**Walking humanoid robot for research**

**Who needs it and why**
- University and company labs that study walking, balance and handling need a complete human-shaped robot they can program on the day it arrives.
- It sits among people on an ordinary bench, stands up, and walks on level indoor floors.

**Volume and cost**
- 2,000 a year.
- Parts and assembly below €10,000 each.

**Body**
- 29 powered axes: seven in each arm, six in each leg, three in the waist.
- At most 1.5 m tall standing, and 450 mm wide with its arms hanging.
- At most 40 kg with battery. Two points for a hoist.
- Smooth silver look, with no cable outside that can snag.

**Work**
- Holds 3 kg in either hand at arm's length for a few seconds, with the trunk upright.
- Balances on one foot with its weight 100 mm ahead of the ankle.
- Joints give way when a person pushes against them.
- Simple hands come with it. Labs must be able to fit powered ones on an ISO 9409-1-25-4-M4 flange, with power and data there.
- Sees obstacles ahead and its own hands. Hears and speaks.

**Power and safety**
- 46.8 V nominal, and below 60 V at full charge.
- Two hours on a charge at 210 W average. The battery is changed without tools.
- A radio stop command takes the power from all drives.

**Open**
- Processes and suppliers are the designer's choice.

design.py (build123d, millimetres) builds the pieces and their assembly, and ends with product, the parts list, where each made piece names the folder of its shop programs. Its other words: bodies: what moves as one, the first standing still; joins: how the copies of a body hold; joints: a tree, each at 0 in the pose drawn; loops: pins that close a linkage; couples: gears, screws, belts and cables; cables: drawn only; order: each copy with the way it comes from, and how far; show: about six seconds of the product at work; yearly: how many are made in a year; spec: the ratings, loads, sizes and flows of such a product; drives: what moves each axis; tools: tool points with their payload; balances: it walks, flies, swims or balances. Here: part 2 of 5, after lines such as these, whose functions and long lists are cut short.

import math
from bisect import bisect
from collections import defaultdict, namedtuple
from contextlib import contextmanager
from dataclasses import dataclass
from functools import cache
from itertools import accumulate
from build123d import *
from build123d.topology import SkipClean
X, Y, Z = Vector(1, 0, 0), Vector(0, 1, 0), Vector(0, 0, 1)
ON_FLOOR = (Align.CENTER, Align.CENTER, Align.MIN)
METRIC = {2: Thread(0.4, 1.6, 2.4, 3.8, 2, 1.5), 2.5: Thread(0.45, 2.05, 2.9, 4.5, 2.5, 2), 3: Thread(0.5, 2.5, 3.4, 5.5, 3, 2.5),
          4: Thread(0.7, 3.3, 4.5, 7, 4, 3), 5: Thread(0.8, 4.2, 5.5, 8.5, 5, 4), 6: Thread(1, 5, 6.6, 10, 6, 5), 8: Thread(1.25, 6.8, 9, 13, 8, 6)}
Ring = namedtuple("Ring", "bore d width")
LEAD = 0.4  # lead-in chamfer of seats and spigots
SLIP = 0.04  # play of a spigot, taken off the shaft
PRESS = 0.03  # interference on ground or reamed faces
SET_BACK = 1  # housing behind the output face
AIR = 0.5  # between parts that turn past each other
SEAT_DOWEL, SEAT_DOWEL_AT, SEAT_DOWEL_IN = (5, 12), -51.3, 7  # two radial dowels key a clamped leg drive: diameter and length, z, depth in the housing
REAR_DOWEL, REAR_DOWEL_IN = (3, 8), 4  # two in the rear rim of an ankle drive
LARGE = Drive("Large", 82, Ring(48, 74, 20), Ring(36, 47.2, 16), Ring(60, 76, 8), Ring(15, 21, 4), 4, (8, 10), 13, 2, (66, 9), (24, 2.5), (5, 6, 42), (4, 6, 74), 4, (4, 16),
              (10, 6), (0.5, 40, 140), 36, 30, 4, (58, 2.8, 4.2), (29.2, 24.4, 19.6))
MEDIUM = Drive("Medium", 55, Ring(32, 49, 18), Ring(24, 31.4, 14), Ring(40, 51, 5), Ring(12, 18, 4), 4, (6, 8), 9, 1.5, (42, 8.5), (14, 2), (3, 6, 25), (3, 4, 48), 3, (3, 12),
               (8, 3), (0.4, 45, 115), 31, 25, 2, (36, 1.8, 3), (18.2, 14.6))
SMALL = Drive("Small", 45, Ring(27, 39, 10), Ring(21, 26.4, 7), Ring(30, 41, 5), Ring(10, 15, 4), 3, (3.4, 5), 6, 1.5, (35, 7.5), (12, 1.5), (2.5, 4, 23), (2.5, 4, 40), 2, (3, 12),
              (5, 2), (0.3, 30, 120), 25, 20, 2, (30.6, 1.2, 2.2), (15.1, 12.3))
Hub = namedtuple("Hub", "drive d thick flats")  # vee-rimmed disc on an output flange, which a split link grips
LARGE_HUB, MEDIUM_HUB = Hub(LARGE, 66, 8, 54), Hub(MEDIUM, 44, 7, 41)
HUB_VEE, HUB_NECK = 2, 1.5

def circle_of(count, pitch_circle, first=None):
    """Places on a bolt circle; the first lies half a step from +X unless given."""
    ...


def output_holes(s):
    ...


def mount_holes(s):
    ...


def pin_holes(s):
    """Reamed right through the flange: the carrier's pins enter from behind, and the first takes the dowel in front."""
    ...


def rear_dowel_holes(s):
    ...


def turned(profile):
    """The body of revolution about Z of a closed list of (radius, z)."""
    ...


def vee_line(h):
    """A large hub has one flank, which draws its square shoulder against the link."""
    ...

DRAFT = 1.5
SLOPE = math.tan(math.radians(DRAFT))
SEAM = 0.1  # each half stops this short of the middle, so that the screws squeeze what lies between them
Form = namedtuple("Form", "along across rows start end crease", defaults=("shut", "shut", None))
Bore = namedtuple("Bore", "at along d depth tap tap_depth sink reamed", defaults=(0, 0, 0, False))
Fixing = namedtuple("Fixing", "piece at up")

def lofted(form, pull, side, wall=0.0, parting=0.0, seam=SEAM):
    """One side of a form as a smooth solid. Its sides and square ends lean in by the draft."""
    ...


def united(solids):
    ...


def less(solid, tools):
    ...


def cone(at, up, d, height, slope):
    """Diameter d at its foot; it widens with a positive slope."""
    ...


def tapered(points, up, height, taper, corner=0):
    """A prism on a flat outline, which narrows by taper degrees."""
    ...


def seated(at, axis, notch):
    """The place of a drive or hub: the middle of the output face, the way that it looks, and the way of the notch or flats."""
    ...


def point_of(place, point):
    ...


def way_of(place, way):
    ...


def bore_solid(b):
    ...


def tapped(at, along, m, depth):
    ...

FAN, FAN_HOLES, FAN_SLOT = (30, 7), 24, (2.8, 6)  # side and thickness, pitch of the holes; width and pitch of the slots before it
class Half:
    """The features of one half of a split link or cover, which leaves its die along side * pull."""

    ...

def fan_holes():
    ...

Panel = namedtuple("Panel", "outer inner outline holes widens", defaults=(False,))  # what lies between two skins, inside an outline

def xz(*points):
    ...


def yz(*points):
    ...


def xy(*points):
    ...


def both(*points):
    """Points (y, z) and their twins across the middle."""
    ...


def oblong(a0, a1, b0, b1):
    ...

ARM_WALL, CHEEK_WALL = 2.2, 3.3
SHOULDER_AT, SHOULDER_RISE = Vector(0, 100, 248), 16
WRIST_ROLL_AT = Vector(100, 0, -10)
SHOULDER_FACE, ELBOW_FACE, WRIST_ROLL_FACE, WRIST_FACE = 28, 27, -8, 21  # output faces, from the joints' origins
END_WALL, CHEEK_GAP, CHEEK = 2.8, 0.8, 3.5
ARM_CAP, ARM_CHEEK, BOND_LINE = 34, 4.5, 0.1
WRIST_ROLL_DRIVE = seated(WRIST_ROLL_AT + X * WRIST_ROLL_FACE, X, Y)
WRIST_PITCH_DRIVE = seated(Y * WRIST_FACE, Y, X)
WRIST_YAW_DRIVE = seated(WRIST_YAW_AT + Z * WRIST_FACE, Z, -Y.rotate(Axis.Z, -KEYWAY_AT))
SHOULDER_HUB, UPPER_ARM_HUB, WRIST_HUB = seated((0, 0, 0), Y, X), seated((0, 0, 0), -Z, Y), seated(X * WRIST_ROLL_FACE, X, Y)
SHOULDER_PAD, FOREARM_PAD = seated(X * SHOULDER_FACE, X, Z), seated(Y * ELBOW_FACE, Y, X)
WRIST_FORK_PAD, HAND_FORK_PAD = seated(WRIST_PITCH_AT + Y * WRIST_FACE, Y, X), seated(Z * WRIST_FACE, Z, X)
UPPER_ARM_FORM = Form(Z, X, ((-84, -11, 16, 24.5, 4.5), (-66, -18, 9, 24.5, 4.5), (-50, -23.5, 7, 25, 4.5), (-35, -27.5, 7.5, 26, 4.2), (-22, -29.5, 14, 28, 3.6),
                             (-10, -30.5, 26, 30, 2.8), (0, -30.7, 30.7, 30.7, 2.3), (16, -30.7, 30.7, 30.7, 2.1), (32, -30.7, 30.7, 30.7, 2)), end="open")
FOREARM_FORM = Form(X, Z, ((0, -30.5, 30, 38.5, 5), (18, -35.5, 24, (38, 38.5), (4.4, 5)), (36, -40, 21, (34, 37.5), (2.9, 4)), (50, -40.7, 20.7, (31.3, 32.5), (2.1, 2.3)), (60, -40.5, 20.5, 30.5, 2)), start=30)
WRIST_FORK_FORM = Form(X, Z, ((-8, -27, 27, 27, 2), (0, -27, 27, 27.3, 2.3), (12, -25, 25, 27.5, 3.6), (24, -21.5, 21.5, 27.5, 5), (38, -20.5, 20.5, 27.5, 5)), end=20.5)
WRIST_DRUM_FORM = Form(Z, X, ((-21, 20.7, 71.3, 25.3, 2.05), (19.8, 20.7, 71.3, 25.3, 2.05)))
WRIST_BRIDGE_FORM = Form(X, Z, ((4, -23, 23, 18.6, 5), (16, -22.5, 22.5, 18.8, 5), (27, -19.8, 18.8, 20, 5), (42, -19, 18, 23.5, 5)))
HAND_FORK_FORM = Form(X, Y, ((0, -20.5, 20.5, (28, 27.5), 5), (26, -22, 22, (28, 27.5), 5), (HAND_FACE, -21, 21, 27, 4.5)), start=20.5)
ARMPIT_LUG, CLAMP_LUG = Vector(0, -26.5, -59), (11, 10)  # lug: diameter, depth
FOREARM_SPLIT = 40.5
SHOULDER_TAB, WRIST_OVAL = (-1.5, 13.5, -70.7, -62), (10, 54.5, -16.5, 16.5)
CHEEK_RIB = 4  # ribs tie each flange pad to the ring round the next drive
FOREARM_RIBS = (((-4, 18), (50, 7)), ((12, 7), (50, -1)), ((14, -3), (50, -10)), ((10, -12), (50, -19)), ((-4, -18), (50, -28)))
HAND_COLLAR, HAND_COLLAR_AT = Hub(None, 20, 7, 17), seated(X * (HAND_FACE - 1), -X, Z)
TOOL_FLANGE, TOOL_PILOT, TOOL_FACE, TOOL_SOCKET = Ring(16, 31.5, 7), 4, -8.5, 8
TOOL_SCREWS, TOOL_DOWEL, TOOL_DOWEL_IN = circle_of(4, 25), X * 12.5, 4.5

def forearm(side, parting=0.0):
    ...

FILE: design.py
def forearm_ring(h):
    lugs = [WRIST_ROLL_AT + Vector(-49, 0, z) for z in (32, -32)]
    for p in lugs:
        h.cored_lug(p)
    h.drive_seat(MEDIUM, WRIST_ROLL_DRIVE, [(-46, -25, 40)])
    h.screws(3, -1, 6, lugs)


ELBOW_COVER_SCREWS = xz((34, 16.8), (31, -34.6))


@cache
def forearm_cheek():
    h = forearm(1)
    forearm_ring(h)
    h.flange_pad(MEDIUM, FOREARM_PAD, ARM_CHEEK, ARM_CAP)
    for rib in FOREARM_RIBS:
        h.web(*xz(*rib), CHEEK_RIB, ELBOW_FACE + SEAM)
    h.screws(3, -1, 2.5, ELBOW_COVER_SCREWS)
    return h


@cache
def forearm_clamp():
    h = Half(Y, -1, ARM_WALL)
    h.limb(FOREARM_FORM)
    forearm_ring(h)
    h.clear(xz(*oblong(-40, FOREARM_SPLIT + 1.2, -50, 45)), 42)
    return h


@cache
def elbow_cover():
    h = forearm(-1, 2 * SEAM)  # it lies on the cheek
    h.clear(xz(*oblong(FOREARM_SPLIT - 0.8, 70, -50, 45)), 42)
    for p in ELBOW_COVER_SCREWS:
        h.sunk_hole(p, 0, 2.5, "Screw M3x8")
    return h


WRIST_BACK = SMALL.length - WRIST_FACE + 2.6


@cache
def wrist_fork(side):
    h = Half(Y, side, CHEEK_WALL if side > 0 else 2)
    h.limb(WRIST_FORK_FORM)
    if side > 0:  # raised oval
        h.skins.append(tapered([h.at(p, 22) for p in xz(*oblong(*WRIST_OVAL))], h.up, 6.5, 10, 15))
    h.hub_seat(MEDIUM_HUB, WRIST_HUB, 40)
    h.clear(xz(*oblong(11, 70, -35, 35)), WRIST_FACE if side > 0 else WRIST_BACK + CHEEK_GAP)
    h.flange_pad(SMALL, WRIST_FORK_PAD, CHEEK)
    h.screws(3, -1, 5, xz((3.2, 22.6), (3.2, -22.6)))
    return h


@cache
def wrist_body(side):
    h = Half(Y, side, 2)
    h.limb(WRIST_DRUM_FORM)
    h.limb(WRIST_BRIDGE_FORM)
    h.barrel(SMALL, WRIST_PITCH_DRIVE, WRIST_BACK)
    h.drive_seat(SMALL, WRIST_YAW_DRIVE, [(-32.5, -26.5, 15)])
    h.rear_mount(SMALL, WRIST_PITCH_DRIVE, WRIST_BACK + WRIST_FACE - SMALL.length)
    h.cuts.append(h.trough(WRIST_YAW_DRIVE, [(5, -SMALL.length), (5, -SMALL.length - 5)]))  # the tool's lead leaves on the axis
    h.screws(2.5, 1, 11, xz((20.5, 17.5), (20.5, -17.5)))
    return h


@cache
def hand_fork(side):
    h = Half(Z, side, CHEEK_WALL if side > 0 else 2)
    h.limb(HAND_FORK_FORM)
    h.hub_seat(HAND_COLLAR, HAND_COLLAR_AT, 30, -2)
    h.clear(xy(*oblong(-30, 28, -35, 35)), WRIST_FACE if side > 0 else WRIST_FACE + CHEEK_GAP)
    h.flange_pad(SMALL, HAND_FORK_PAD, CHEEK)
    h.screws(3, -1, 5, xy((33.5, 17.5), (33.5, -17.5)))
    return h


def cap(d, rim, crown):
    """A domed lid in the well over a flange's screws; a film of peelable silicone holds its skirt."""
    r, wall = d / 2 - BOND_LINE, 1.3
    top = r + rim * SLOPE * 2 / 3
    with BuildPart() as part:
        with BuildSketch(Plane.XZ):
            with BuildLine():
                Polyline((top, rim), (r, 0), (r - wall + 0.2, 0), (r - wall, rim - 1))
                TangentArc((0, crown), (top, rim), tangent=(1, 0))
                TangentArc((0, crown - 1.6), (r - wall, rim - 1), tangent=(1, 0))
                Line((0, crown), (0, crown - 1.6))
            make_face()
        revolve(axis=Axis.Z)
    return part.part


def elbow_pad_panel():
    outer, inner = (united([lofted(UPPER_ARM_FORM, Y, side, wall, seam=0) for side in (1, -1)]) for wall in (-1.4, 0))
    return Panel(outer, inner, tapered([p - X * 2 for p in yz(*oblong(-19.5, 19.5, -48, -5))], X, 40, -DRAFT, 2), ())


def make_armpit_pad():
    """Bumper over the clamp lug, where the arm falls against the trunk."""
    lug = united([Half(X, side, 0).drum(ARMPIT_LUG, CLAMP_LUG[0] / 2, CLAMP_LUG[1], 0, 0) for side in (1, -1)])
    with BuildPart() as part:
        with BuildSketch(Plane.YZ) as outline:
            Polygon((-25.5, -50), (-32, -52), (-36, -59), (-32, -66.5), (-25.5, -67.5), align=None)
            fillet(outline.vertices(), 0.8)
        extrude(amount=CLAMP_LUG[1] - 1, both=True)
        add(lug, mode=Mode.SUBTRACT)
    return part.part


PALM = ((42.5, 0, 26, 19.5), (54, 0, 30, 19), (66, 0, 36, 16.5), (82, 0, 42, 14), (100, 0, 44, 12.5), (114, 0, 44, 11.5), (123, 0, 41, 9), (127, 0, 33, 4))
FINGERS = ((29, 31, 180, 9.2), (9.6, 10.3, 188, 9.3), (-10, -10.6, 183, 9.2), (-28.8, -31, 169, 8.5))  # z at the root, z and x at the tip, radius
THUMB = ((54, 10, 8, 7), (66, 23, 15, 11), (80, 37, 14.5, 11), (94, 50, 12, 10), (108, 59, 10.3, 9.3), (122, 64, 9, 8.5), (130, 66, 6.8, 6.5), (134, 66.5, 2.5, 2.5))
FINGER_ROOT, CURL_FROM, CURL_RADIUS = 104, 90, 230
HAND_PLATE, HAND_STEM, HAND_KNOB = 5, (16, 11, 49), 0.7  # of the core; stem: diameter at root and tip, length


def curl(x):
    return -max(x - CURL_FROM, 0) ** 2 / (2 * CURL_RADIUS)


def hand_limb(rows):
    with BuildPart() as part:
        for x, z, wide, thick in rows:
            with BuildSketch(Plane((x, curl(x), z), x_dir=Z, z_dir=X)):
                Ellipse(wide + 0.01, thick)
        loft()
    return part.part


def finger_rows(root, tip, end, r):
    sizes = ((0, 0.8), (0.2, 1), (0.4, 1), (0.6, 0.97), (0.78, 0.92), (0.9, 0.86), (0.97, 0.62), (1, 0.25))
    return [(FINGER_ROOT + (end - FINGER_ROOT) * t, root + (tip - root) * t, r * k, r * k) for t, k in sizes]


@cache
def hand_skin():
    limbs = [hand_limb(rows) for rows in (PALM, THUMB, *(finger_rows(*f) for f in FINGERS))]
    with BuildPart() as part:
        for limb in limbs:
            add(limb, clean=False)
    return part.part


def tool_flange_profile():
    r, pilot, neck, back = TOOL_FLANGE.d / 2, TOOL_FLANGE.bore / 2, HAND_COLLAR.d / 2 - HUB_VEE, TOOL_FACE + TOOL_FLANGE.width
    return [(TOOL_SOCKET / 2, HAND_COLLAR.thick), *vee_line(HAND_COLLAR), (neck, back), (r, back), (r, TOOL_FACE + LEAD), (r - LEAD, TOOL_FACE),
            (pilot + LEAD, TOOL_FACE), (pilot, TOOL_FACE + LEAD), (pilot, TOOL_FACE + TOOL_PILOT), (TOOL_SOCKET / 2, TOOL_FACE + TOOL_PILOT)]


def hand_stem_line():
    """The rubber hand is pulled on over the knob at the tip."""
    root, r, tip = TOOL_FACE - HAND_PLATE, HAND_STEM[1] / 2, TOOL_FACE - HAND_PLATE - HAND_STEM[2]
    return [(TOOL_FLANGE.d / 2, root), (HAND_STEM[0] / 2, root), (r, tip + 10), (r + HAND_KNOB, tip + 9), (r + HAND_KNOB - 0.1, tip + 4), (r - 2, tip), (0, tip)]


def hand_core_profile():
    spigot, top = (TOOL_FLANGE.bore - SLIP) / 2, TOOL_FACE + 2.5
    return [(0, top), (spigot - LEAD, top), (spigot, top - LEAD), (spigot, TOOL_FACE), (TOOL_FLANGE.d / 2, TOOL_FACE), *hand_stem_line()]


HAND_CORE_BORES = tuple(Bore(p + Z * TOOL_FACE, -Z, d, HAND_PLATE + 0.5) for p, d in (*((p, METRIC[4].clear) for p in TOOL_SCREWS), (TOOL_DOWEL, 4.1)))


def hand_pocket():
    """The room in the hand for flange and core. The four screw heads keep it from turning."""
    with BuildPart() as part:
        add(turned([(0, 20), (TOOL_FLANGE.d / 2 + 0.6, 20), *hand_stem_line()]))
        with Locations(*[p + Z * (TOOL_FACE - HAND_PLATE - METRIC[4].head_h) for p in TOOL_SCREWS]):
            Cone(METRIC[4].head_d / 2, METRIC[4].head_d / 2 + 0.7, 37.5, align=ON_FLOOR)
    return part.part


def make_tool_socket():
    r, floor = TOOL_SOCKET / 2 - 0.03, TOOL_FACE + TOOL_PILOT
    with BuildPart() as part:
        add(turned([(0, floor - 1), (r + 1, floor - 1), (r + 1, floor), (r, floor), (r, HAND_COLLAR.thick - 1), (0, HAND_COLLAR.thick - 1)]))
        with Locations(*[p + Z * (floor - 1) for p in circle_of(4, 3.4)]):
            Cylinder(0.5, 5, align=ON_FLOOR, mode=Mode.SUBTRACT)
    return part.part


def flatted(profile, h):
    with BuildPart() as part:
        add(turned(profile))
        Box(h.flats, 2 * h.d, 800, mode=Mode.INTERSECT)
    return part.part


@cache
def make_left_hand():
    skin, core = hand_skin(), hand_pocket().moved(HAND_COLLAR_AT)
    with BuildPart() as part:
        add(skin, clean=False)
        add(core, clean=False, mode=Mode.SUBTRACT)
    return part.part


# ---------------------------------------------------------------- leg
LEG_WALL, LEG_CHEEK_WALL = 2.8, 3.8
HIP_AT, HIP_TILT = Vector(0, 64.5, -103), 10
HIP_ROLL_AT = Vector(-5, 52, -30)
HIP_YAW_AT = Vector(25, 0, -124)
KNEE_AT = Vector(-78, 2, -177)
ANKLE_AT = Vector(0, 0, -300)
ANKLE_ROLL_AT = Vector(0, 0, -17.5)
SOLE_AT, SOLE, FOOT_PLATE = -35, 4, 4.5
HIP_FACE, HIP_ROLL_FACE, KNEE_FACE = 2.5, 43, 31
KNEE_BACK, KNEE_CAP, LEG_CHEEK = 32.5, 55, 5
CROSS, PIVOT, BUSH = 25, 8, Ring(8, 10, 8)  # universal joints: block, pins, flanged bushes
BUSH_FLANGE = (15, 1)
CROSS_GAP = CROSS / 2 + BUSH_FLANGE[1] + 0.1  # to a milled ear
CAST_CROSS_GAP = CROSS_GAP + 0.15
CRANK, WAIST_CRANK, CRANK_THICK, BALL_STAND = 25, 30, 6, 7.5
STUD, STUD_LUG, LONG_STUD = 8, 7, 12.5  # ball studs: thread; those in castings stand in a reamed lug, with a nut behind
ANKLE_FACE = 24.5
ANKLE_STEADY = 6  # each ankle drive is dowelled and screwed to one half, and its front lies this deep in a bored cradle of the other
SHANK_DOWELS = xz((43.8, -77), (5, -228))
LOWER_ANKLE_SCREWS, ANKLE_DOWELS = (0, 3, 2), ((0, 1), (1,))  # the long rod passes where the lower drive's fourth screw and second dowel would stand
HIP_LUG = Vector(0, 8.3, -46)
FOOT_BALL = Vector(-22, 31, 21)

HIP_HUB, THIGH_HUB = seated(Y * HIP_FACE, Y, X), seated((0, 0, 0), -Z, Y)
HIP_ROLL_DRIVE = seated(HIP_ROLL_AT + X * HIP_ROLL_FACE, X, (0, -5, 4))
HIP_YAW_DRIVE = seated(HIP_YAW_AT, -Z, X)
KNEE_DRIVE = seated(KNEE_AT + Y * KNEE_FACE, Y, (2, 0, 3))
ANKLE_DRIVES = seated((13, ANKLE_FACE, -105), Y, Z), seated((10, -ANKLE_FACE, -164), -Y, (4, 0, 3))
HIP_SHIELD_PAD, SHANK_PAD = seated(X * HIP_ROLL_FACE, X, Z), seated(Y * KNEE_FACE, Y, X)

HIP_FORM = Form(Y, Z, ((HIP_FACE, -38, 38, 35, 2.2), (14, -46, 37, 35.3, 2.5), (35, -56, 26.5, 35, 3), (66, -50, 8, 32, 3.5)))
HIP_SHIELD_FORM = Form(Z, Y, ((-123, -47, 47, (45.5, 49), (2.4, 3)), (-90, -47.5, 47.5, (46, 51), (2.4, 3)), (-55, -47, 47, (46, 50), (2.4, 3)),
                              (-25, -45, 45, 48, 3), (0, -42, 42, 44, 3)), end=49)
THIGH_FORM = Form(Z, X, ((-210, -90, -53, 30, 4.5), (-185, -92, -26, 30.3, 4.5), (-155, -80, -3, 30.5, 4.2), (-130, -62, 11, 31, 3.9), (-100, -53, 25, 34, 3.4),
                         (-70, -48.5, 36, 38.5, 3.1), (-40, -46.5, 44, 43, 2.9), (-11, -45.8, 49.2, 46.8, 2.8), (0, -44.5, 47.8, 45.5, 2.75)), crease=-11)
SHANK_FORM = Form(Z, X, ((-300, -11.5, 12.5, 21, 5), (-284, -11, 16, 21.5, 4.5), (-260, -17, 22, 27, 3.6), (-228, -28, 32, 38, 3.6), (-195, -34, 41, 46, 4.4), (-160, -36, 46, 47.5, 5),
                         (-108, -34, 48.5, 47.5, 5), (-80, -26, 48.5, 47, 4.8), (-54, -18, 47, (47, 44), 4.4), (-28, -35, 45, (47, 43.5), 4.6), (0, -43.5, 43.5, (47, 43.5), 5)), start=12, end=43.5)
FOOT_FORM = Form(X, Y, ((-40, -30, 30, 25, 3), (-10, -33, 33, 27, 3.2), (35, -36, 36, 31, 2.8), (70, -38, 38, 22, 2.8), (104, -36, 36, 14, 2.8)), start=25, end=35)
FOOT_OUTLINE = ((-66, 0), (-59, 22), (-38, 31.5), (0, 35), (70, 39), (108, 36.5), (131, 23), (140, 0))
FOOT_SCREWS = xy((-48, 0), (62, 24), (62, -24))
THIGH_COVER_SCREWS = xz((-2, -62), (-17, -122))
THIGH_DOWELS, THIGH_BAND = xz((-46, -116)), (-13.2, -12)
KNEE_FAN = seated((-29, 20, -143.5), -Y, (3, 0, 2))
KNEE_OUTLETS = ((-70, -54, -131, -127), (-36, -20, -189, -185), (-83, -79, -226, -214), (-76, -72, -226, -214))  # above, before and below the knee drive
SADDLE_RIB = (SEAT_DOWEL_AT - 2.8, SEAT_DOWEL_AT + 2.8)


@cache
def hip(side):
    h = Half(X, side, LEG_WALL)
    h.limb(HIP_FORM)
    h.barrel(LARGE, HIP_ROLL_DRIVE, 43, 19)
    h.leg_hub_seat(HIP_HUB, 7.7)
    h.rear_mount(LARGE, HIP_ROLL_DRIVE, 4.2, sunk=True)
    h.screws(4, -1, 7, yz((22, 29), (40.5, 17)))
    h.lug(HIP_LUG, *CLAMP_LUG)
    h.screws(3, -1, 6, [HIP_LUG])
    return h


@cache
def hip_shield(side):
    h = Half(X, side, LEG_CHEEK_WALL if side > 0 else LEG_WALL, HIP_YAW_AT.X)  # the shield alone carries the leg
    h.limb(HIP_SHIELD_FORM)
    h.leg_drive_seat(HIP_YAW_DRIVE, [(*SADDLE_RIB, 55), (-6.5, 0, 55)])
    if side > 0:
        throat = Face(Wire.make_polygon(xz((HIP_YAW_AT.X, 52), (HIP_ROLL_FACE, 50), (HIP_ROLL_FACE, -34), (37, -51), (HIP_YAW_AT.X, -60))))
        h.cuts.append(Solid.extrude(throat.moved(Pos(0, -60, 0)), Y * 120) & tapered([h.at(p) for p in yz(*oblong(-55, 55, -70, 60))], X, 30, 2 * DRAFT))
        h.clear(yz(*oblong(-4.5, 4.5, -33, -24.5)), 33)  # the cable leaves the well of the flange
    else:
        h.clear(yz(*oblong(-55, 55, -61, 52)), 52)
    h.flange_pad(LARGE, HIP_SHIELD_PAD, LEG_CHEEK, KNEE_CAP)
    h.screws(3, -1, 10, both((44.2, -84), (44.2, -111)))
    return h


@cache
def thigh(side):
    h = Half(Y, side, LEG_WALL)
    h.limb(THIGH_FORM)
    h.barrel(LARGE, KNEE_DRIVE, KNEE_BACK, steady=6)
    h.leg_hub_seat(THIGH_HUB)
    h.dowels(THIGH_DOWELS)
    h.seam(THIGH_FORM, xz(*oblong(-60, 60, *THIGH_BAND)))
    if side > 0:
        h.fan_seat(KNEE_FAN, (1, 3))
    for slot in KNEE_OUTLETS:
        h.clear(xz(*oblong(*slot)), 12)
    h.rear_mount(LARGE, KNEE_DRIVE, KNEE_BACK + KNEE_FACE + KNEE_AT.Y - LARGE.length)
    h.screws(4, -1, 21, xz((-32, -19), (22, -19)) + THIGH_COVER_SCREWS)
    return h


def thigh_cover_panel():
    outline = tapered([p - Y * 20 for p in xz((13, -48), (-12, -48), (-44, -124), (-30, -150), (-9, -140))], -Y, 35, -DRAFT, 9)
    holes = [cone(p - Y * 20, -Y, 8.6, 35, SLOPE) for p in THIGH_COVER_SCREWS]
    return Panel(lofted(THIGH_FORM, Y, -1, -1.2), lofted(THIGH_FORM, Y, -1), outline, holes)


def hip_cap_panel():
    """Flush lid of the well over the hip roll flange, set in peelable silicone."""
    outer, inner = (lofted(HIP_SHIELD_FORM, X, 1, wall, HIP_YAW_AT.X) for wall in (0, 2.5))
    return Panel(outer, inner, cone(X * (HIP_ROLL_FACE + LEG_CHEEK), X, KNEE_CAP, 35, SLOPE * 2 / 3), (), widens=True)


@cache
def shank(side):
    h = Half(Y, side, LEG_CHEEK_WALL if side > 0 else LEG_WALL, -side * SEAM)  # these halves grip nothing, and meet face to face
    gap = SEAM + (KNEE_FACE if side > 0 else KNEE_BACK + KNEE_AT.Y + 1)
    h.limb(SHANK_FORM)
    h.clear(xz((60, 55), (60, -36), (32, -36), (16, -44.5), (-12, -52), (-60, -52), (-60, 55)), gap)
    h.clear(xz((-60, -172), (-12, -178), (1.5, -204), (-2, -258), (-4.5, -290), (-60, -302)), 50, 6)
    h.clear(xz(*oblong(-30, 30, -325, ANKLE_AT.Z + 19)), CAST_CROSS_GAP + SEAM)
    h.flange_pad(LARGE, SHANK_PAD, LEG_CHEEK, KNEE_CAP)
    h.rear_mount(MEDIUM, ANKLE_DRIVES[0], 4.2, sunk=True, name="upper")
    h.rear_mount(MEDIUM, ANKLE_DRIVES[1], 4.2, sunk=True, holes=LOWER_ANKLE_SCREWS, name="lower")
    h.dowels(SHANK_DOWELS)
    for place, dowels in zip(ANKLE_DRIVES, ANKLE_DOWELS):
        if way_of(place, Z).dot(h.up) > 0:
            h.cradle(MEDIUM, place.position, h.height(place.position) - SET_BACK - ANKLE_STEADY, ANKLE_STEADY + AIR, -100, 100)
        else:
            level = h.height(place.position) + MEDIUM.length
            for p in (point_of(place, rear_dowel_holes(MEDIUM)[k]) for k in dowels):
                h.dowel_hole(p, level, REAR_DOWEL[0], REAR_DOWEL[1] - REAR_DOWEL_IN + 0.5)
    h.post(ANKLE_AT, 27, CROSS_GAP - 1)
    h.bores.append(Bore(h.at(ANKLE_AT, CAST_CROSS_GAP + SEAM), h.up, PIVOT, 7, reamed=True))
    if side > 0:  # the outer cheek carries the leg
        for x in (-4.5, 6, 16.5, 27):
            h.web(*xz((x, -10), (x, -69)), 5)
        h.web(*xz((-6, -69), (60, -69)), 3.5)
        posts = [point_of(ANKLE_DRIVES[1], mount_holes(MEDIUM)[k]) for k in LOWER_ANKLE_SCREWS]
        crest = MEDIUM.length - ANKLE_FACE + 2
        for a, b in (*zip(posts, posts[1:]), (posts[1], posts[1] + X * 25), xz((5, -188), (5, -193))):
            h.web(a, b, 4.5, crest)
        h.web(posts[0], posts[0] + Z * 6, 9, crest)  # joins the post to the upper drive's cradle
        h.web(*xz((5, -192), (5, -270)), 4, 22)
        crank_room = tapered([h.at(p, -1) for p in xz((-50, -75), (9, -75), (9, -130), (3, -138), (-6, -210), (-50, -210))], Y, 60, DRAFT)
        h.rooms.append(lofted(SHANK_FORM, Y, side, LEG_WALL, h.parting, 0) & crank_room)
    h.screws(4, -1, 7, xz((41.5, -56), (-14.5, -64), (-30, -136), (42, -136), (30.5, -214), (15, -265)))
    return h


FOOT_TOP = SOLE_AT + SOLE + FOOT_PLATE
ROD_POST = FOOT_BALL.Y - BALL_STAND
SET_SCREW = 5  # M3; locks a pivot pin in its lug
LUG_TOP = PIVOT / 2 + SET_SCREW
FOOT_SET_SCREW = Vector(CROSS_GAP + 3, 0, LUG_TOP)


def foot_outline(z, smaller=0.0):
    points = [Vector(x, y, z) for x, y in (*FOOT_OUTLINE, *((x, -y) for x, y in FOOT_OUTLINE[-2:0:-1]))]
    inward = [Z.cross(a - b).normalized() for a, b in zip(points[-1:] + points, points[1:] + points[:1])]
    return Wire([Edge.make_spline([p + n * smaller for p, n in zip(points, inward)], periodic=True)])


def rod_post(side):
    (x, _, z), r = FOOT_BALL, STUD / 2 + 3.5
    slab = tapered([p + Z * (FOOT_TOP - 1) for p in xy(*oblong(-40, 0, side * (ROD_POST - STUD_LUG - 1.2), side * (ROD_POST + 1.2)))], Z, 60, 1)
    outline = xz((x - r - 1.5, FOOT_TOP - 1), (x + r + 1.5, FOOT_TOP - 1), (x + r - 0.7, z + 1.5), (x + 2.5, z + r), (x - 3, z + r), (x - r, z + 3))
    return Solid.extrude(Face(Wire.make_polygon([p - Y * 40 for p in outline])), Y * 80) & slab


@cache
def foot_casting():
    plate = Solid.make_loft([foot_outline(SOLE_AT + SOLE), foot_outline(FOOT_TOP, 0.3)])
    lugs = [(oblong(CROSS_GAP - 1.2, CROSS_GAP + 6.8, -9.5, 9.5), LUG_TOP), (oblong(-CROSS_GAP - 6.8, 1.2 - CROSS_GAP, -9.5, 9.5), LUG_TOP),
            (oblong(-22, -16.8, -21, 21), 11), *((oblong(17, 100, k * 4.5, k * 8), FOOT_TOP + 10) for k in (1, -1)),
            *((oblong(-18, 52, k * 21.5, k * 25.5), FOOT_TOP + 15) for k in (1, -1))]
    blocks = [tapered([p + Z * (FOOT_TOP - 1) for p in xy(*corners)], Z, top - FOOT_TOP + 1, 1, 1.5) for corners, top in lugs]
    blocks += [rod_post(k) for k in (1, -1)]
    with BuildPart() as part:
        for body in (plate, *blocks):
            add(body)
    return part.part


FOOT_BORES = (Bore(X * (CROSS_GAP + 7), -X, PIVOT, 2 * CROSS_GAP + 17, reamed=True),
              Bore(FOOT_SET_SCREW, -Z, METRIC[3].core, 7, 3, 6),
              *(Bore(Vector(FOOT_BALL.X, k * ROD_POST, FOOT_BALL.Z), Y * -k, STUD, STUD_LUG + 1.5, reamed=True) for k in (1, -1)),
              *(Bore(p + Z * FOOT_TOP, -Z, METRIC[3].clear, FOOT_PLATE + 0.5) for p in FOOT_SCREWS))
# Upright faces that are milled: (middle of the lower edge, the way the face looks, length)
FOOT_FLANKS = (*((Vector(k * CROSS_GAP, 0, -18), X * -k, 20) for k in (1, -1)),
               *((Vector(FOOT_BALL.X, k * y, 12), Y * k * way, 18) for k in (1, -1) for y, way in ((ROD_POST, 1), (ROD_POST - STUD_LUG, -1))))


def machined(casting, flanks, bores):
    tools = [bore_solid(b) for b in bores]
    with BuildPart() as part:
        add(casting)
        for at, way, length in flanks:
            with BuildSketch(Plane(at, x_dir=way, z_dir=Z)):
                Rectangle(3, length, align=(Align.MIN, Align.CENTER))
            extrude(amount=60, mode=Mode.SUBTRACT)
        add(tools, mode=Mode.SUBTRACT)
    return part.part


@cache
def foot_cover():
    h = Half(Z, 1, 2, FOOT_TOP - SEAM)
    h.limb(FOOT_FORM)
    h.clear(xy((-31, -27.5), (-10, -27.5), (25, -17), (25, 17), (-10, 27.5), (-31, 27.5)), 40, 3)
    for p in FOOT_SCREWS:
        h.tapping_boss(p, 0, 9.2)
    return h


# ---------------------------------------------------------------- pelvis and waist
WAIST_AT, WAIST_FACE = Vector(0, 0, 44), 2
WAIST_CROSS = 52
YOKE_GAP = WAIST_CROSS / 2 + BUSH_FLANGE[1] + 0.1
YOKE_D, YOKE_BASE, YOKE_BACK = 74, 5.5, -YOKE_GAP - STUD_LUG
YOKE_BALL = Vector(YOKE_BACK - BALL_STAND, 27, 28)
WAIST_ROD = 71
WAIST_DRIVE = seated(Z * WAIST_FACE, Z, X)
HIP_DRIVE = seated(HIP_AT + Y * HIP_FACE, Y, X)
YOKE_PAD = seated(Z * WAIST_FACE, Z, X)
PELVIS_FORM = Form(Z, Y, ((-150, -59, 59, 15, 4.5), (-145, -63, 63, 28, 4.5), (-135, -65, 65, 40, 4.5), (-120, -65.5, 65.5, 50, 4.5), (-103, -65.5, 65.5, 55, 4.5),
                          (-70, -65, 65, 59, 3.8), (-40, -61, 61, 57, 2.9), (-15, -54, 54, 52, 2.3), (0, -47, 47, 47, 2)))
SENSOR_AT, SENSOR = Vector(-46.5, 0, -37), (12, 30, 3)  # inertial sensor
SENSOR_SCREWS = [SENSOR_AT + Y * y for y in (11, -11)]
PELVIS_FAN = seated((-48.5, 0, -71), X, Y)
PELVIS_LUGS = both((50, -150), (0, -150))
HANDLE_WIRE, HANDLE_HALF, HANDLE_LOW, HANDLE_HIGH, HANDLE_X, HANDLE_ROOT, HANDLE_BEND = 5, 29, -72, -34, 66, 48, 8


def twin(place):
    """The same place on the robot's right side, for a piece that is its own mirror image about its XZ plane."""
    flip = lambda v: Vector(v.X, -v.Y, v.Z)
    return seated(flip(place.position), flip(way_of(place, Z)), flip(way_of(place, X)))


@cache
def pelvis(side):
    h = Half(X, side, 3)
    h.limb(PELVIS_FORM)
    h.leg_drive_seat(WAIST_DRIVE, [(*SADDLE_RIB, 33), (-8, 0, 60)])
    for place in (HIP_DRIVE, twin(HIP_DRIVE)):
        h.leg_drive_seat(place, [(*SADDLE_RIB, 28)])
    for p in PELVIS_LUGS:
        h.lug(p, 13 if side < 0 else 10, 15)
    h.screws(4, -1, 7, both((49, -18), (57.5, -54)) + PELVIS_LUGS)
    if side > 0:
        for y in (-33, 0, 33):  # the fan's air leaves underneath
            for z in (-134, -140):
                h.window(yz(*oblong(y - 9, y + 9, z - 1.5, z + 1.5)), 22)
        for p in both((HANDLE_HALF, HANDLE_LOW)):
            h.post(p, 9, HANDLE_ROOT)
            h.bores.append(Bore(h.at(p, HANDLE_ROOT), X, HANDLE_WIRE + 0.1, 13))
    else:
        for p in SENSOR_SCREWS:
            h.post(p, 7, h.height(p))
            h.bores.append(tapped(p, -X, 3, 6))
        h.fan_seat(PELVIS_FAN, (0, 1))
        h.clear([point_of(PELVIS_FAN, p * 1.4) for p in fan_holes()], h.height(PELVIS_FAN.position) - 0.01)
    return h


def pelvis_cover_panel():
    outline = tapered([p + X * 20 for p in both((40, -13), (52, -44), (46, -84), (20, -128))], X, 50, -DRAFT, 12)
    holes = [cone(p + X * 45, X, HANDLE_WIRE + 0.4, 25, SLOPE) for p in both((HANDLE_HALF, HANDLE_LOW))]
    return Panel(lofted(PELVIS_FORM, X, 1, -2), lofted(PELVIS_FORM, X, 1), outline, holes)


def upright(points, x0, x1):
    """A lug of the yoke: an outline (y, z) between two drafted faces."""
    slab = tapered([p + Z * WAIST_FACE for p in xy(*oblong(x0, x1, -50, 50))], Z, 60, 1)
    return Solid.extrude(Face(Wire.make_polygon([p - X * 50 for p in points])), X * 100) & slab


@cache
def yoke_casting():
    top = WAIST_AT.Z + LUG_TOP
    column = cone(Z * WAIST_FACE, Z, YOKE_D, 60, -SLOPE * 2 / 3)
    front = upright(both((22, WAIST_FACE), (19, 34), (6, top)), YOKE_GAP - 1.2, 1 - YOKE_BACK) & column
    rear = upright(both((37, WAIST_FACE), (YOKE_BALL.Y + 8, YOKE_BALL.Z + 4), (YOKE_BALL.Y + 4, YOKE_BALL.Z + 8), (14, YOKE_BALL.Z + 12), (6, top)), YOKE_BACK - 1.2, 1.2 - YOKE_GAP)
    with BuildPart() as part:
        with BuildSketch(Plane.XY.offset(WAIST_FACE)):
            Circle(YOKE_D / 2 + 1)
            Rectangle(-YOKE_BACK + 3, YOKE_D + 1, align=(Align.MAX, Align.CENTER))
        extrude(amount=YOKE_BASE, taper=3)
        add([front, rear])
    return part.part


YOKE_TOP = Z * (WAIST_FACE + YOKE_BASE)
YOKE_SET_SCREWS = [WAIST_AT + Vector(k * (YOKE_GAP + 3.4), 0, LUG_TOP) for k in (1, -1)]
YOKE_BORES = (*(Bore(WAIST_AT + X * k * 38, X * -k, PIVOT, 13, reamed=True) for k in (1, -1)),
              *(Bore(p, -Z, METRIC[3].core, 7, 3, 6) for p in YOKE_SET_SCREWS),
              *(Bore(Vector(YOKE_BACK, k * YOKE_BALL.Y, YOKE_BALL.Z), X, STUD, STUD_LUG + 1.5, reamed=True) for k in (1, -1)),
              *(Bore(p + YOKE_TOP, -Z, METRIC[LARGE.output[0]].clear, YOKE_BASE + 0.5) for p in output_holes(LARGE)),
              Bore(pin_holes(LARGE)[0] + YOKE_TOP, -Z, LARGE.dowel + 0.1, YOKE_BASE + 0.5), Bore(YOKE_TOP, -Z, LARGE.spigot[0], YOKE_BASE + 1.5, reamed=True))
YOKE_FLANKS = ((Vector(YOKE_GAP, 0, 24), -X, 50), (Vector(-YOKE_GAP, 0, 21), X, 80), (Vector(YOKE_BACK, 0, 21), -X, 80))

# ---------------------------------------------------------------- trunk
SHELL_WALL = 2.4

CHEST_FORM = Form(Z, Y, ((9, -63, 63, (59, 62), 4.4), (13, -65.5, 65.5, (61.5, 64.5), 4.4), (26, -68, 68, (63, 66), (5.6, 4.4)), (42, -75, 75, (65, 68), (5.4, 4)), (64, -87, 87, (68, 70.5), (3.9, 3.4)), (90, -93.5, 93.5, (72, 73), 3.3),
                         (140, -97, 97, (76, 77.5), 3.3), (182, -99.5, 99.5, (76, 81), 3.3), (222, -103, 103, (74, 78), 3.2), (254, -100, 100, (68, 73), 3.1),
                         (276, -95, 95, (60, 66), 3), (288, -89, 89, (53, 58), 2.9), (294, -80, 80, (46, 50), 2.7)), start="open", crease=182)
FRAME_FORM = Form(Z, Y, ((20, -58, 58, (30, 36), 5), (50, -72, 72, (38, 42), 5), (85, -86, 86, (44, 56), 5), (150, -88, 88, (44, 57), 5), (205, -91, 91, (44, 56), 5),
                         (228, -93, 93, (42, 48), 4.6), (255, -89, 89, (38, 40), 4.4), (284, -82, 82, 28, 4.4)))
COLLAR_FORM = Form(Z, Y, ((294.2, -69.5, 69.5, (46, 52), 2.4), (296.5, -68.5, 68.5, (45, 51), 2.4), (302, -59, 59, (41, 44), 2.3), (309, -47, 47, (36, 37), 2.1), (319, -34, 34, (31, 29), 2),
                          (329.7, -28, 28, (29, 26), 2)), start="open")
HEAD_FORM = Form(Z, Y, ((330, -28, 28, (29, 46), 2), (335, -29, 29, (29.5, 65), (2, 2.3)), (350, -35, 35, (37, 76), (2, 2.7)), (376, -46, 46, (54, 82), (2.1, 3)),
                        (400, -52.5, 52.5, (65.5, 85), (2.1, 3.1)), (430, -55, 55, (67.5, 89), (2.1, 3.2)), (451, -52.5, 52.5, (61, 91), (2.1, 3)), (463, -47.5, 47.5, (53, 79), (2.1, 2.6)),
                        (475, -39, 39, (41, 61), 2.2), (484, -26, 26, (27, 40), 2), (488.5, -14, 14, (14, 21), 2), (490, -4, 4, (4, 6), 2)))
FACE_OUTLINE = ((89, 0, 455), (87, 24, 453), (73, 42, 445), (60, 49.5, 423), (56, 46.5, 394), (55, 37.5, 367), (58, 23.5, 347), (68, 0, 338))
FACE_APEX = Vector(-45, 0, 400)
FACE_RIM, BROW = 3.5, 414
SHOULDER_DRIVE = Pos(SHOULDER_AT) * Rot(SHOULDER_RISE, 0, 0) * SHOULDER_HUB
KEY_WEB, KEY_WEB_AT = (40, 3.4), 0.5 - MEDIUM.length  # backs the tall key of a shoulder drive: wide, thick; place along the drive
TILT_DRIVE = seated((YOKE_BACK + CRANK_THICK, 29, 52), -X, Z)
EAR, EAR_SCREW = (8.5, 12), 8  # each half of an ear: wide, deep. A screw this far above the pin and one below close it to an eye
FRAME_DOWELS = both((66, 62))
BATTERY = ((-35, 45), (-76, 99), (85, 205))  # x, y, z
SOCKET = ((-8, 8), (-89, -76), (125, 165))
NECK_COLLAR, HEAD_COLLAR = Hub(None, 32, 7, 29), Hub(None, 32, 14, 29)
NECK_FOOT, NECK_HEAD = seated(Z * 283, -Z, X), seated(Z * 329.5, Z, X)
EYE_AT, EYE_RING = Vector(7, 75, 284), (22, 4.5, 27)  # ring: outside, wire, height of its middle
CHEST_POSTS, CHEST_LEVEL = both((36, 104), (36, 190)), 60
BACK_POSTS, BACK_LEVEL = both((58, 96), (52, 224)), 49
BOARD_SIZE, BOARD_MIDDLE, BOARD_HOLES, MAIN_BOARD = (124, 108), 159, (54, 48), 1.6
BOARD_POSTS = both(*((BOARD_HOLES[0], BOARD_MIDDLE + k * BOARD_HOLES[1]) for k in (1, -1)))
SPEAKER_AT, SPEAKER_EARS = Vector(64, 0, 252), 25
PORTS_AT, PORTS, PORT_EARS = Vector(-52, 0, 266), (46, 17, 20), 28  # the socket panel behind the neck: middle between its ears; wide, high, deep
VENT, HEM = ((16, 259), (0, 243)), (13.5, 14.7)
CHEST_DOTS, CHEST_DOT = both((35, 267), (32, 68)), (18, 0.5)  # round seats: diameter, depth


@cache
def frame(side):
    h = Half(X, side, 2.6)
    h.limb(FRAME_FORM)
    for k in (1, -1):  # ears of the waist pitch pin
        h.skins.append(tapered([h.at(p, SEAM) for p in yz(*oblong(k * CAST_CROSS_GAP, k * (CAST_CROSS_GAP + EAR[0]), -EAR_SCREW - 5, 21.5))], h.up, EAR[1], 1, 1))
    beam = both((15, 15.5), (17, 10.5), (36, 10.5), (55, 17), (55, 21))  # carries the ears
    h.skins.append(tapered([h.at(p, SEAM) for p in beam], h.up, 8.5, 1))
    h.fill(both((13, 27), (21, 23.6), (50, 23.6), (50, 21)), -1)
    h.pin_seat(seated((0, 0, 0), Y, X), PIVOT, 24)
    h.through_screws(4, -1, EAR[1] + SEAM, both(*((CAST_CROSS_GAP + EAR[0] / 2, k * EAR_SCREW) for k in (1, -1))), "ears")
    h.dowels(FRAME_DOWELS)
    for place in (SHOULDER_DRIVE, twin(SHOULDER_DRIVE)):
        h.drive_seat(MEDIUM, place, [(-45.3, -39.7, 22)])
        h.web(*(point_of(place, (0, k * KEY_WEB[0] / 2, KEY_WEB_AT)) for k in (1, -1)), KEY_WEB[1], MEDIUM.d / 2 + AIR)
    h.hub_seat(NECK_COLLAR, NECK_FOOT, 21, -1)
    h.rib(seated((0, 0, 145), Y, X), -1.2, 1.2, 66)  # guides the battery
    h.clear(yz(*oblong(-10, 110, BATTERY[2][0] - 1.4, BATTERY[2][1] + 1.4)), abs(BATTERY[0][side > 0]) + 0.4)
    h.clear(yz(*oblong(-100, -78, SOCKET[2][0] - 0.3, SOCKET[2][1] + 0.3)), SOCKET[0][1])
    h.screws(4, -1, 7, both((77.5, 76), (30, 220), (58, 278.5)), boss=8.1)
    h.screws(4, -1, 7, yz((0, 25.5)), "pin", 8.1)
    if side > 0:
        h.window(yz(*oblong(-11, 11, 14, 28)), 16)  # the yoke's front lug
        h.window(yz(*oblong(-14, 14, SPEAKER_AT.Z - 15, SPEAKER_AT.Z + 9)), 24, 6)  # the speaker's lead hangs free in it
        for name, place in (("left", TILT_DRIVE), ("right", twin(TILT_DRIVE))):
            h.rear_mount(MEDIUM, place, 4.2, sunk=True, name=name)
        for p in CHEST_POSTS:
            h.lug(p, 9, CHEST_LEVEL)
            h.fixings["chest"].append(Fixing("Tapping screw", h.at(p, CHEST_LEVEL - 3), -X))
            h.post(p, 10, CHEST_LEVEL - 8)
            h.cuts.append(cone(h.at(p, CHEST_LEVEL - 9), X, 6.6, 6, -SLOPE))
            h.bores.append(Bore(h.at(p, CHEST_LEVEL), -X, METRIC[3].clear, 3.5))
        for k in (1, -1):
            eye = Vector(EYE_AT.X, k * EYE_AT.Y, EYE_AT.Z)
            h.rib(seated(h.at(eye), Z, X), -7, 2, 6)
            h.bores.append(Bore(eye, -Z, METRIC[6].core, 11, 6, 9))
    else:
        h.fill(yz(*oblong(-95, 95, 14, 83.2)), 12.5)  # a stepped wall, through which the tilt drives reach their cranks
        h.window(yz(*oblong(-95, 95, 14, 80.6)), 16)
        for k in (1, -1):  # the cranks' highest place
            h.window(yz(*oblong(k * 38, k * 57, 79, 86.5)), 27)
        for place in (TILT_DRIVE, twin(TILT_DRIVE)):
            h.steady(MEDIUM, place.position, 12.5, 3.5)
        for p in CHEST_POSTS:  # a driver reaches the chest's screws through the empty bay
            h.well(p, 8, 38)
        h.window(yz(*oblong(-22, 22, 222, 250)), 24, 6)  # cables to the main board
        for p in BACK_POSTS + BOARD_POSTS:
            h.lug(p, 7, BACK_LEVEL)
            h.post(p, 7, 37)
            h.bores.append(tapped(h.at(p, BACK_LEVEL), X, 3, 7.5))
    return h


@cache
def chest(side):
    h = Half(X, side, SHELL_WALL)
    h.limb(CHEST_FORM)
    h.seam(CHEST_FORM, yz(*oblong(-80, 80, *HEM)))
    for place in (SHOULDER_DRIVE, twin(SHOULDER_DRIVE)):
        h.cuts.append(h.trough(place, [(34, 12), (34, -12)]))
    h.clear(yz(*oblong(70, 115, BATTERY[2][0] - 2.6, BATTERY[2][1] + 2.6)), abs(BATTERY[0][side > 0]) + 1)
    h.cuts.append(h.trough(seated(Z * 290, Z, X), [(18, 8), (18, -4)]))
    if side > 0:
        for k in (1, -1):
            h.clear(yz(*oblong(k * (EYE_AT.Y - 5.5), k * (EYE_AT.Y + 5.5), 286, 300)), EYE_AT.X + 5.5)
        h.window(both(*VENT), 66)
        under = lofted(CHEST_FORM, X, side, CHEST_DOT[1])
        h.pockets += [less(cone(h.at(p, 50), X, CHEST_DOT[0], 30, SLOPE), [under]) for p in CHEST_DOTS]
        for p in CHEST_POSTS:
            h.tapping_boss(p, CHEST_LEVEL, 10)
        for p in both((SPEAKER_EARS, SPEAKER_AT.Z)):
            h.tapping_boss(p, SPEAKER_AT.X - 2)
    else:
        for p in BACK_POSTS:
            h.sunk_hole(p, BACK_LEVEL, 2.4, "Screw M3x8")
        for z in (112, 120, 128, 196, 204, 212):
            h.window(yz(*oblong(-36, 36, z - 1.3, z + 1.3)), 68)
        for z in (BOARD_MIDDLE + 7 * n for n in range(-3, 4)):  # air comes in over the blowers on the left, and leaves behind the heat sink on the right
            for k in (1, -1):
                h.window(yz(*oblong(k * 28, k * 50, z - 1.8, z + 1.8)), 66)
        h.web(*yz((25, BOARD_MIDDLE - 28), (25, BOARD_MIDDLE + 28)), 1.2, BACK_LEVEL + MAIN_BOARD + SINK[2] + 0.5)  # keeps the warm air from the blowers
        h.window([PORTS_AT + p for p in yz(*oblong(-PORTS[0] / 2, PORTS[0] / 2, -PORTS[1] / 2, PORTS[1] / 2))], 50)
        for p in both((PORT_EARS, PORTS_AT.Z)):
            h.tapping_boss(p, -PORTS_AT.X)
    return h


@cache
def collar(side):
    h = Half(X, side, 2)
    h.limb(COLLAR_FORM)
    h.cuts.append(h.trough(seated(Z * 325, Z, X), [(NECK_COLLAR.d / 2 - HUB_VEE, 8), (NECK_COLLAR.d / 2 - HUB_VEE, -4)]))
    h.tapping_screws(-1, 2.4, both((22, 314)))
    return h


def face_prism(smaller):
    """The shield of the face, as a cone that opens forward."""
    seen = [Vector(p) - FACE_APEX for p in (*FACE_OUTLINE, *((x, -y, z) for x, y, z in FACE_OUTLINE[-2:0:-1]))]
    points = [p * (100 / p.X) for p in seen]
    inward = [X.cross(a - b).normalized() for a, b in zip(points[-1:] + points, points[1:] + points[:1])]
    ends = [[FACE_APEX + (p + n * smaller) * k for p, n in zip(points, inward)] for k in (0.75, 1.4)]
    return Solid.make_loft([Wire([Edge.make_spline(end, periodic=True, parameters=list(range(len(end) + 1)))]) for end in ends])


LIDAR_AT, LIDAR_HOLES = Vector(-3, 0, 442), (24, 18)
CAMERA_AT = Pos(39.5, 0, 440) * Rot(0, 48, 0)  # middle of its back; it looks along X
BRACKET_WALL, BRACKET_FOOT, BRACKET_WIDE, BRACKET_BACK = 3.2, 6.5, 56, -39.2
BRACKET_SCREWS = both((19, 450.5))
LIDAR_SOCKET = seated((-32.5, 0, -14.3), -X, -Z)  # M12, on the lidar's rear side
HEAD_FAN = seated((-26, 0, 365), X, Y)


@cache
def head(side):
    h = Half(X, side, 2.2)
    h.limb(HEAD_FORM)
    h.hub_seat(HEAD_COLLAR, NECK_HEAD, 19, bulkhead=False)
    h.tapping_screws(-1, 2.4, both((32.3, 354), (38.5, 462)))
    if side > 0:
        h.pockets.append(face_prism(0))
    else:
        h.fan_seat(HEAD_FAN, (2, 3), tapping=True)  # blows over lidar and camera
        for y in (-18, -6, 6, 18):  # its air leaves by these slots, through which the microphones hear
            for z in (459, 464, 469):
                h.window(yz(*oblong(y - 4, y + 4, z, z + 1.5)), 32)
        for p in BRACKET_SCREWS:
            h.sunk_hole(p, -BRACKET_BACK, 2.4, "Screw M3x8", "bracket")
    return h


def face_panel(outer, inner, outline, holes=()):
    return Panel(lofted(HEAD_FORM, X, 1, outer), lofted(HEAD_FORM, X, 1, inner), outline, holes, widens=True)


def face_rim_panel():
    return face_panel(-1, 3.4, face_prism(0), [face_prism(FACE_RIM)])


def visor_panel():
    return face_panel(0, 2, face_prism(FACE_RIM).split(Plane((80, 0, BROW), z_dir=(SLOPE, 0, 1))))


def face_window_panel():
    """Lightly smoked, anti-reflection coated polycarbonate, dark only because the head is black inside: it passes daylight and infrared. The helmet limits the lidar to the front."""
    return face_panel(1.6, 3.2, face_prism(FACE_RIM).split(Plane((80, 0, BROW - 0.1), z_dir=(-SLOPE, 0, -1))))


# ---------------------------------------------------------------- cranks, rods and universal joints
CRANK_HUB, CRANK_EYE = 36, 15
ROD, ROD_THREAD, ROD_INSET = 6, 16, 15  # the rod ends this far from each ball's centre
ANKLE_RODS = (196, 137)
LOCK_NUT, STUD_NUT = (10, 3), (13, 4)  # across flats, height
BALL, BALL_NECK, BALL_COLLAR, ROD_END, ROD_END_REACH = 13, 7.5, (12.5, 1), Ring(13, 18, 4.5), 25
CROSS_END = 7.5  # metal beyond each axis
WAIST_CROSS_HIGH = 16
ROLL_PIN, PITCH_PIN = 16, 40
PULL_THREAD = (5, 8)  # in the outer end of each waist roll pin, which draws it out again
ANKLE_CROSS_BORES = (Bore(Y * CROSS / 2, -Y, BUSH.d, CROSS + 1.5, sink=BUSH.d + 1, reamed=True), Bore(ANKLE_ROLL_AT + X * CROSS / 2, -X, BUSH.d, CROSS + 1.5, sink=BUSH.d + 1, reamed=True))
WAIST_CROSS_BORES = (ANKLE_CROSS_BORES[0], *(Bore(X * k * WAIST_CROSS / 2, X * -k, BUSH.d, 13, sink=BUSH.d + 1, reamed=True) for k in (1, -1)))


def crank_bores(throw):
    top = Z * CRANK_THICK
    return (*(Bore(p + top, -Z, METRIC[3].clear, CRANK_THICK + 0.5, sink=6.72) for p in output_holes(MEDIUM)), Bore(pin_holes(MEDIUM)[0] + top, -Z, MEDIUM.dowel + 0.1, CRANK_THICK + 0.5),
            Bore(top, -Z, MEDIUM.spigot[0], CRANK_THICK + 1.5, reamed=True), tapped(X * throw + top, -Z, STUD, CRANK_THICK + 2.5))


def crank_flank(throw):
    """Where the straight flank touches the hub and the eye."""
    lean = math.asin((CRANK_HUB - CRANK_EYE) / 2 / throw)
    out = Vector(math.sin(lean), math.cos(lean))
    return out * CRANK_HUB / 2, X * throw + out * CRANK_EYE / 2


def crank_blank(throw):
    a, b = crank_flank(throw)
    with BuildPart() as part:
        with BuildSketch():
            Circle(CRANK_HUB / 2)
            with Locations((throw, 0)):
                Circle(CRANK_EYE / 2)
            Polygon((a.X, -a.Y), (b.X, -b.Y), (b.X, b.Y), (a.X, a.Y), align=None)
        extrude(amount=CRANK_THICK)
    return part.part


def block(x, y, z):
    with BuildPart() as part:
        with Locations((x[0], y[0], z[0])):
            Box(x[1] - x[0], y[1] - y[0], z[1] - z[0], align=Align.MIN)
    return part.part


def ball_stud(shank):
    """Hardened, with a flared neck, and a hexagon socket in the ball. A drive's peak, 1,000 N in the rod, bends the neck with 130 MPa."""
    r, neck, collar, top = BALL / 2, BALL_NECK / 2, BALL_COLLAR[0] / 2, 4.5
    crown, throat, foot = (math.sqrt(r ** 2 - top ** 2), top), (neck, -math.sqrt(r ** 2 - neck ** 2)), (neck + 1.2, BALL_COLLAR[1] - BALL_STAND)
    with BuildPart() as part:
        with BuildSketch(Plane.XZ):
            with BuildLine():
                ThreePointArc(crown, (r, 0), throat)
                TangentArc(foot, throat, tangent=(-1, 0))
                Polyline(foot, (collar, foot[1]), (collar, -BALL_STAND), (STUD / 2, -BALL_STAND), (STUD / 2, -BALL_STAND - shank), (0, -BALL_STAND - shank), (0, top), crown)
            make_face()
        revolve(axis=Axis.Z)
        with BuildSketch(Plane.XY.offset(top)):
            RegularPolygon(2.5, 6, major_radius=False)
        extrude(amount=-top, mode=Mode.SUBTRACT)
    return part.part


def make_rod_end():
    with BuildPart() as part:
        Cylinder(ROD_END.d / 2, ROD_END.width)
        with BuildSketch():
            Polygon((7.5, 0), (ROD_INSET - 1, 0), (ROD_INSET - 1, ROD / 2), (ROD_END_REACH, ROD / 2), (ROD_END_REACH, 4.5), (13, 4.5), (7.5, 2.2), align=None)
        revolve(axis=Axis.X)
        Sphere(BALL / 2 + 0.03, mode=Mode.SUBTRACT)
    return part.part


def rod(centres):
    with BuildPart() as part:
        Cylinder(ROD / 2, centres - 2 * ROD_INSET, align=ON_FLOOR)
    return part.part


def nut(m, flats, height):
    with BuildPart() as part:
        with BuildSketch():
            RegularPolygon(flats / 2, 6, major_radius=False)
            Circle(m / 2, mode=Mode.SUBTRACT)
        extrude(amount=height)
    return part.part


def set_screw(length):
    with BuildPart() as part:
        add(turned([(0, 0), (1.5, 0), (1.5, 0.4 - length), (1.1, -length), (0, -length)]))
        with BuildSketch():
            RegularPolygon(0.75, 6, major_radius=False)
        extrude(amount=-2, mode=Mode.SUBTRACT)
    return part.part


def make_bush():
    r, seat, lip = BUSH.bore / 2 + 0.025, (BUSH.d + PRESS) / 2, BUSH_FLANGE[1]
    return turned([(r, lip), (BUSH_FLANGE[0] / 2, lip), (BUSH_FLANGE[0] / 2, 0), (seat, 0), (seat, lip - BUSH.width), (r, lip - BUSH.width)])


SOLE_HOLE = 7


def make_sole():
    outline = Face(foot_outline(0))
    with BuildPart() as part:
        with BuildSketch():
            add(outline)
            with Locations(*FOOT_SCREWS):
                Circle(SOLE_HOLE / 2, mode=Mode.SUBTRACT)
        extrude(amount=SOLE, dir=Z)
    return part.part


def make_handle():
    corners = [(HANDLE_ROOT, HANDLE_HALF, HANDLE_LOW), (HANDLE_X, HANDLE_HALF, HANDLE_LOW), (HANDLE_X, HANDLE_HALF, HANDLE_HIGH)]
    points = [Vector(p) for p in (*corners, *((x, -y, z) for x, y, z in corners[::-1]))]
    with BuildPart() as part:
        with BuildLine() as path:
            here = points[0]
            for before, corner, after in zip(points, points[1:], points[2:]):
                into, out = (corner - before).normalized(), (after - corner).normalized()
                Line(here, corner - into * HANDLE_BEND)
                here = corner + out * HANDLE_BEND
                TangentArc(corner - into * HANDLE_BEND, here, tangent=into)
            Line(here, points[-1])
        with BuildSketch(Plane(points[0], z_dir=X)):
            Circle(HANDLE_WIRE / 2)
        sweep(path=path.line)
    return part.part


# ---------------------------------------------------------------- neck, sensors and electronics
NECK_BORE = 22
BRACKET_DROP = 2.3  # wall between lidar and camera
MODULE, SINK, SINK_FOOT, SINK_FINS = (45, 40, 3.5), (50, 54, 15), 6.5, 11
ANTENNA, ANTENNA_AT = (36, 10, 0.3), Vector(-65, -48, 243)  # foil inside the back shell, away from the frame: long, wide, thick; its middle
ANTENNA_SOCKET, ANTENNA_LEAD = Vector(29, 1.5), 1.13  # U.FL on the main board, beside the heat sink; its coaxial lead
BLOWER, BLOWER_HOLES, BLOWER_SPACER = (25, 8), xy((10, 10), (-10, -10)), 6
BLOWERS_AT = xy((-38, 12.7), (-38, -12.7))  # on spacers, with their outlets against the ends of the heat sink's channels
BUS_PLUG, BUS_PLUG_PITCH, BUS_PLUG_AMPS = (13, 5.5, 20), 5, 15  # XT30 (2+2); its power contacts are the weakest part of a leg's branch, and size its fuse
SINK_HOLES = xy(*((k * 14, k * (SINK[1] - SINK_FOOT) / 2) for k in (1, -1)))
LOOM_SOCKET, LOOM_PITCH = Vector(2, -45.4), 5.7  # Mega-Fit with 2 x 4 contacts of 23 A, for both legs and the waist yaw drive: middle between its pegs, pitch
LOOM_PEGS = [LOOM_SOCKET + X * k * LOOM_PITCH for k in (1.5, -1.5)]
LIMB_PEGS = xy((-24, -49.4), (24, -49.4), (-27, 49.4), (27, 49.4))  # waist tilt drives, arms
PLUG_PEGS = LOOM_PEGS + LIMB_PEGS
MAIN_HOLES = ([(p, 3.2) for p in xy(*oblong(-BOARD_HOLES[0], BOARD_HOLES[0], -BOARD_HOLES[1], BOARD_HOLES[1])) + SINK_HOLES]
              + [(at + p, 2.2) for at in BLOWERS_AT for p in BLOWER_HOLES] + [(p, 3) for p in PLUG_PEGS])
SINK_BORES = tuple(tapped(p, Z, 3, 7) for p in SINK_HOLES)
LIDAR_SCREWS = xy(*oblong(-LIDAR_HOLES[0], LIDAR_HOLES[0], -LIDAR_HOLES[1], LIDAR_HOLES[1]))  # Livox Mid-360: four M3 on 48 x 36
CAMERA_SCREWS = both((22.5, 0))  # RealSense D435i: two M3, 45 apart, entered 3 at most
BRACKET_BORES = (*(Bore(LIDAR_AT + p + Z * BRACKET_WALL, -Z, METRIC[3].clear, BRACKET_WALL + 0.5) for p in LIDAR_SCREWS),
                 *(Bore(point_of(CAMERA_AT, p), -way_of(CAMERA_AT, X), METRIC[3].clear, BRACKET_WALL + 0.5) for p in CAMERA_SCREWS),
                 *(tapped(p + X * BRACKET_BACK, X, 3, BRACKET_FOOT + 1) for p in BRACKET_SCREWS))


def neck_profile():
    low = [(r, NECK_FOOT.position.Z - z) for r, z in vee_line(NECK_COLLAR)]
    high = [(r, NECK_HEAD.position.Z + z) for r, z in vee_line(HEAD_COLLAR)[::-1]]
    return [(NECK_BORE / 2, low[0][1]), *low, *high, (NECK_BORE / 2, high[-1][1])]


def sink_section():
    half, base, pitch = SINK[1] / 2, MODULE[2] + 2.5, (SINK[1] - 2 * SINK_FOOT - 2) / (SINK_FINS - 1)
    fins = [(half - SINK_FOOT - 1 - k * pitch + dx, z) for k in range(SINK_FINS) for dx, z in ((0.8, base), (0.6, SINK[2]), (-0.6, SINK[2]), (-0.8, base))]
    return [(-half, 0), (SINK_FOOT - half, 0), (SINK_FOOT - half, MODULE[2]), (half - SINK_FOOT, MODULE[2]), (half - SINK_FOOT, 0), (half, 0), (half, base), *fins, (-half, base)]


def bracket_section():
    w, top, high = BRACKET_WALL, LIDAR_AT.Z, BRACKET_SCREWS[0].Z + 4.5
    shelf = [point_of(CAMERA_AT, p) for p in ((0, 0, -10), (0, 0, 7), (-w, 0, 7), (-w, 0, -7))]
    drop = shelf[3].X
    foot = [(BRACKET_BACK + BRACKET_FOOT, top + w), (BRACKET_BACK + BRACKET_FOOT, high), (BRACKET_BACK, high), (BRACKET_BACK, top)]
    return [*foot, (drop - BRACKET_DROP, top), (drop - BRACKET_DROP, shelf[0].Z), *((p.X, p.Z) for p in shelf), (drop, top + 1), (drop + 1 - w, top + w)]


def extrusion(section, length, plane=Plane.XZ):
    with BuildPart() as part:
        with BuildSketch(plane):
            Polygon(*section, align=None)
        extrude(amount=length / 2, both=True)
    return part.part


def make_main_board():
    with BuildPart() as part:
        with BuildSketch():
            RectangleRounded(*BOARD_SIZE, 3)
            for p, d in MAIN_HOLES:
                with Locations(p):
                    Circle(d / 2, mode=Mode.SUBTRACT)
        extrude(amount=MAIN_BOARD)
    return part.part


def make_blower():
    with BuildPart() as part:
        with BuildSketch():
            RectangleRounded(BLOWER[0], BLOWER[0], 2)
            with Locations(*BLOWER_HOLES):
                Circle(1, mode=Mode.SUBTRACT)
        extrude(amount=BLOWER[1])
        with BuildSketch(Plane.XY.offset(1)):
            Circle(9)
            Circle(5, mode=Mode.SUBTRACT)
        extrude(amount=BLOWER[1], mode=Mode.SUBTRACT)
        with Locations((11, 0, BLOWER[1] / 2)):
            Box(10, 13, BLOWER[1] - 2, mode=Mode.SUBTRACT)
    return part.part


def make_lidar():
    with BuildPart() as part:
        with BuildSketch():
            RectangleRounded(65, 65, 9)
        extrude(amount=-38)
        with Locations((0, 0, -38)):
            Sphere(22)
        with Locations(*LIDAR_SCREWS):
            Hole(1.5, 6.5)
        with Locations(LIDAR_SOCKET):
            Cylinder(6, 8, align=ON_FLOOR)
    return part.part


def make_lidar_plug():
    with BuildPart() as part:
        add(turned([(0, 8), (6, 8), (6, 1), (7.5, 1), (7.5, 13), (6.5, 13), (6.5, 26), (4.5, 28), (0, 28)]))
        with BuildSketch(Plane.YZ), Locations((0, 21)):
            Circle(5.5)
        extrude(amount=26)
    return part.part


def make_fan():
    side, thick = FAN
    with BuildPart() as part:
        with BuildSketch():
            RectangleRounded(side, side, 3)
            Circle(side / 2 - 1, mode=Mode.SUBTRACT)
            Circle(7)
            with Locations(*fan_holes()):
                Circle(1.6, mode=Mode.SUBTRACT)
        extrude(amount=thick)
        with BuildSketch(Plane.XY.offset(thick)), PolarLocations(10.5, 4):
            Rectangle(8, 2)
        extrude(amount=-1)
    return part.part
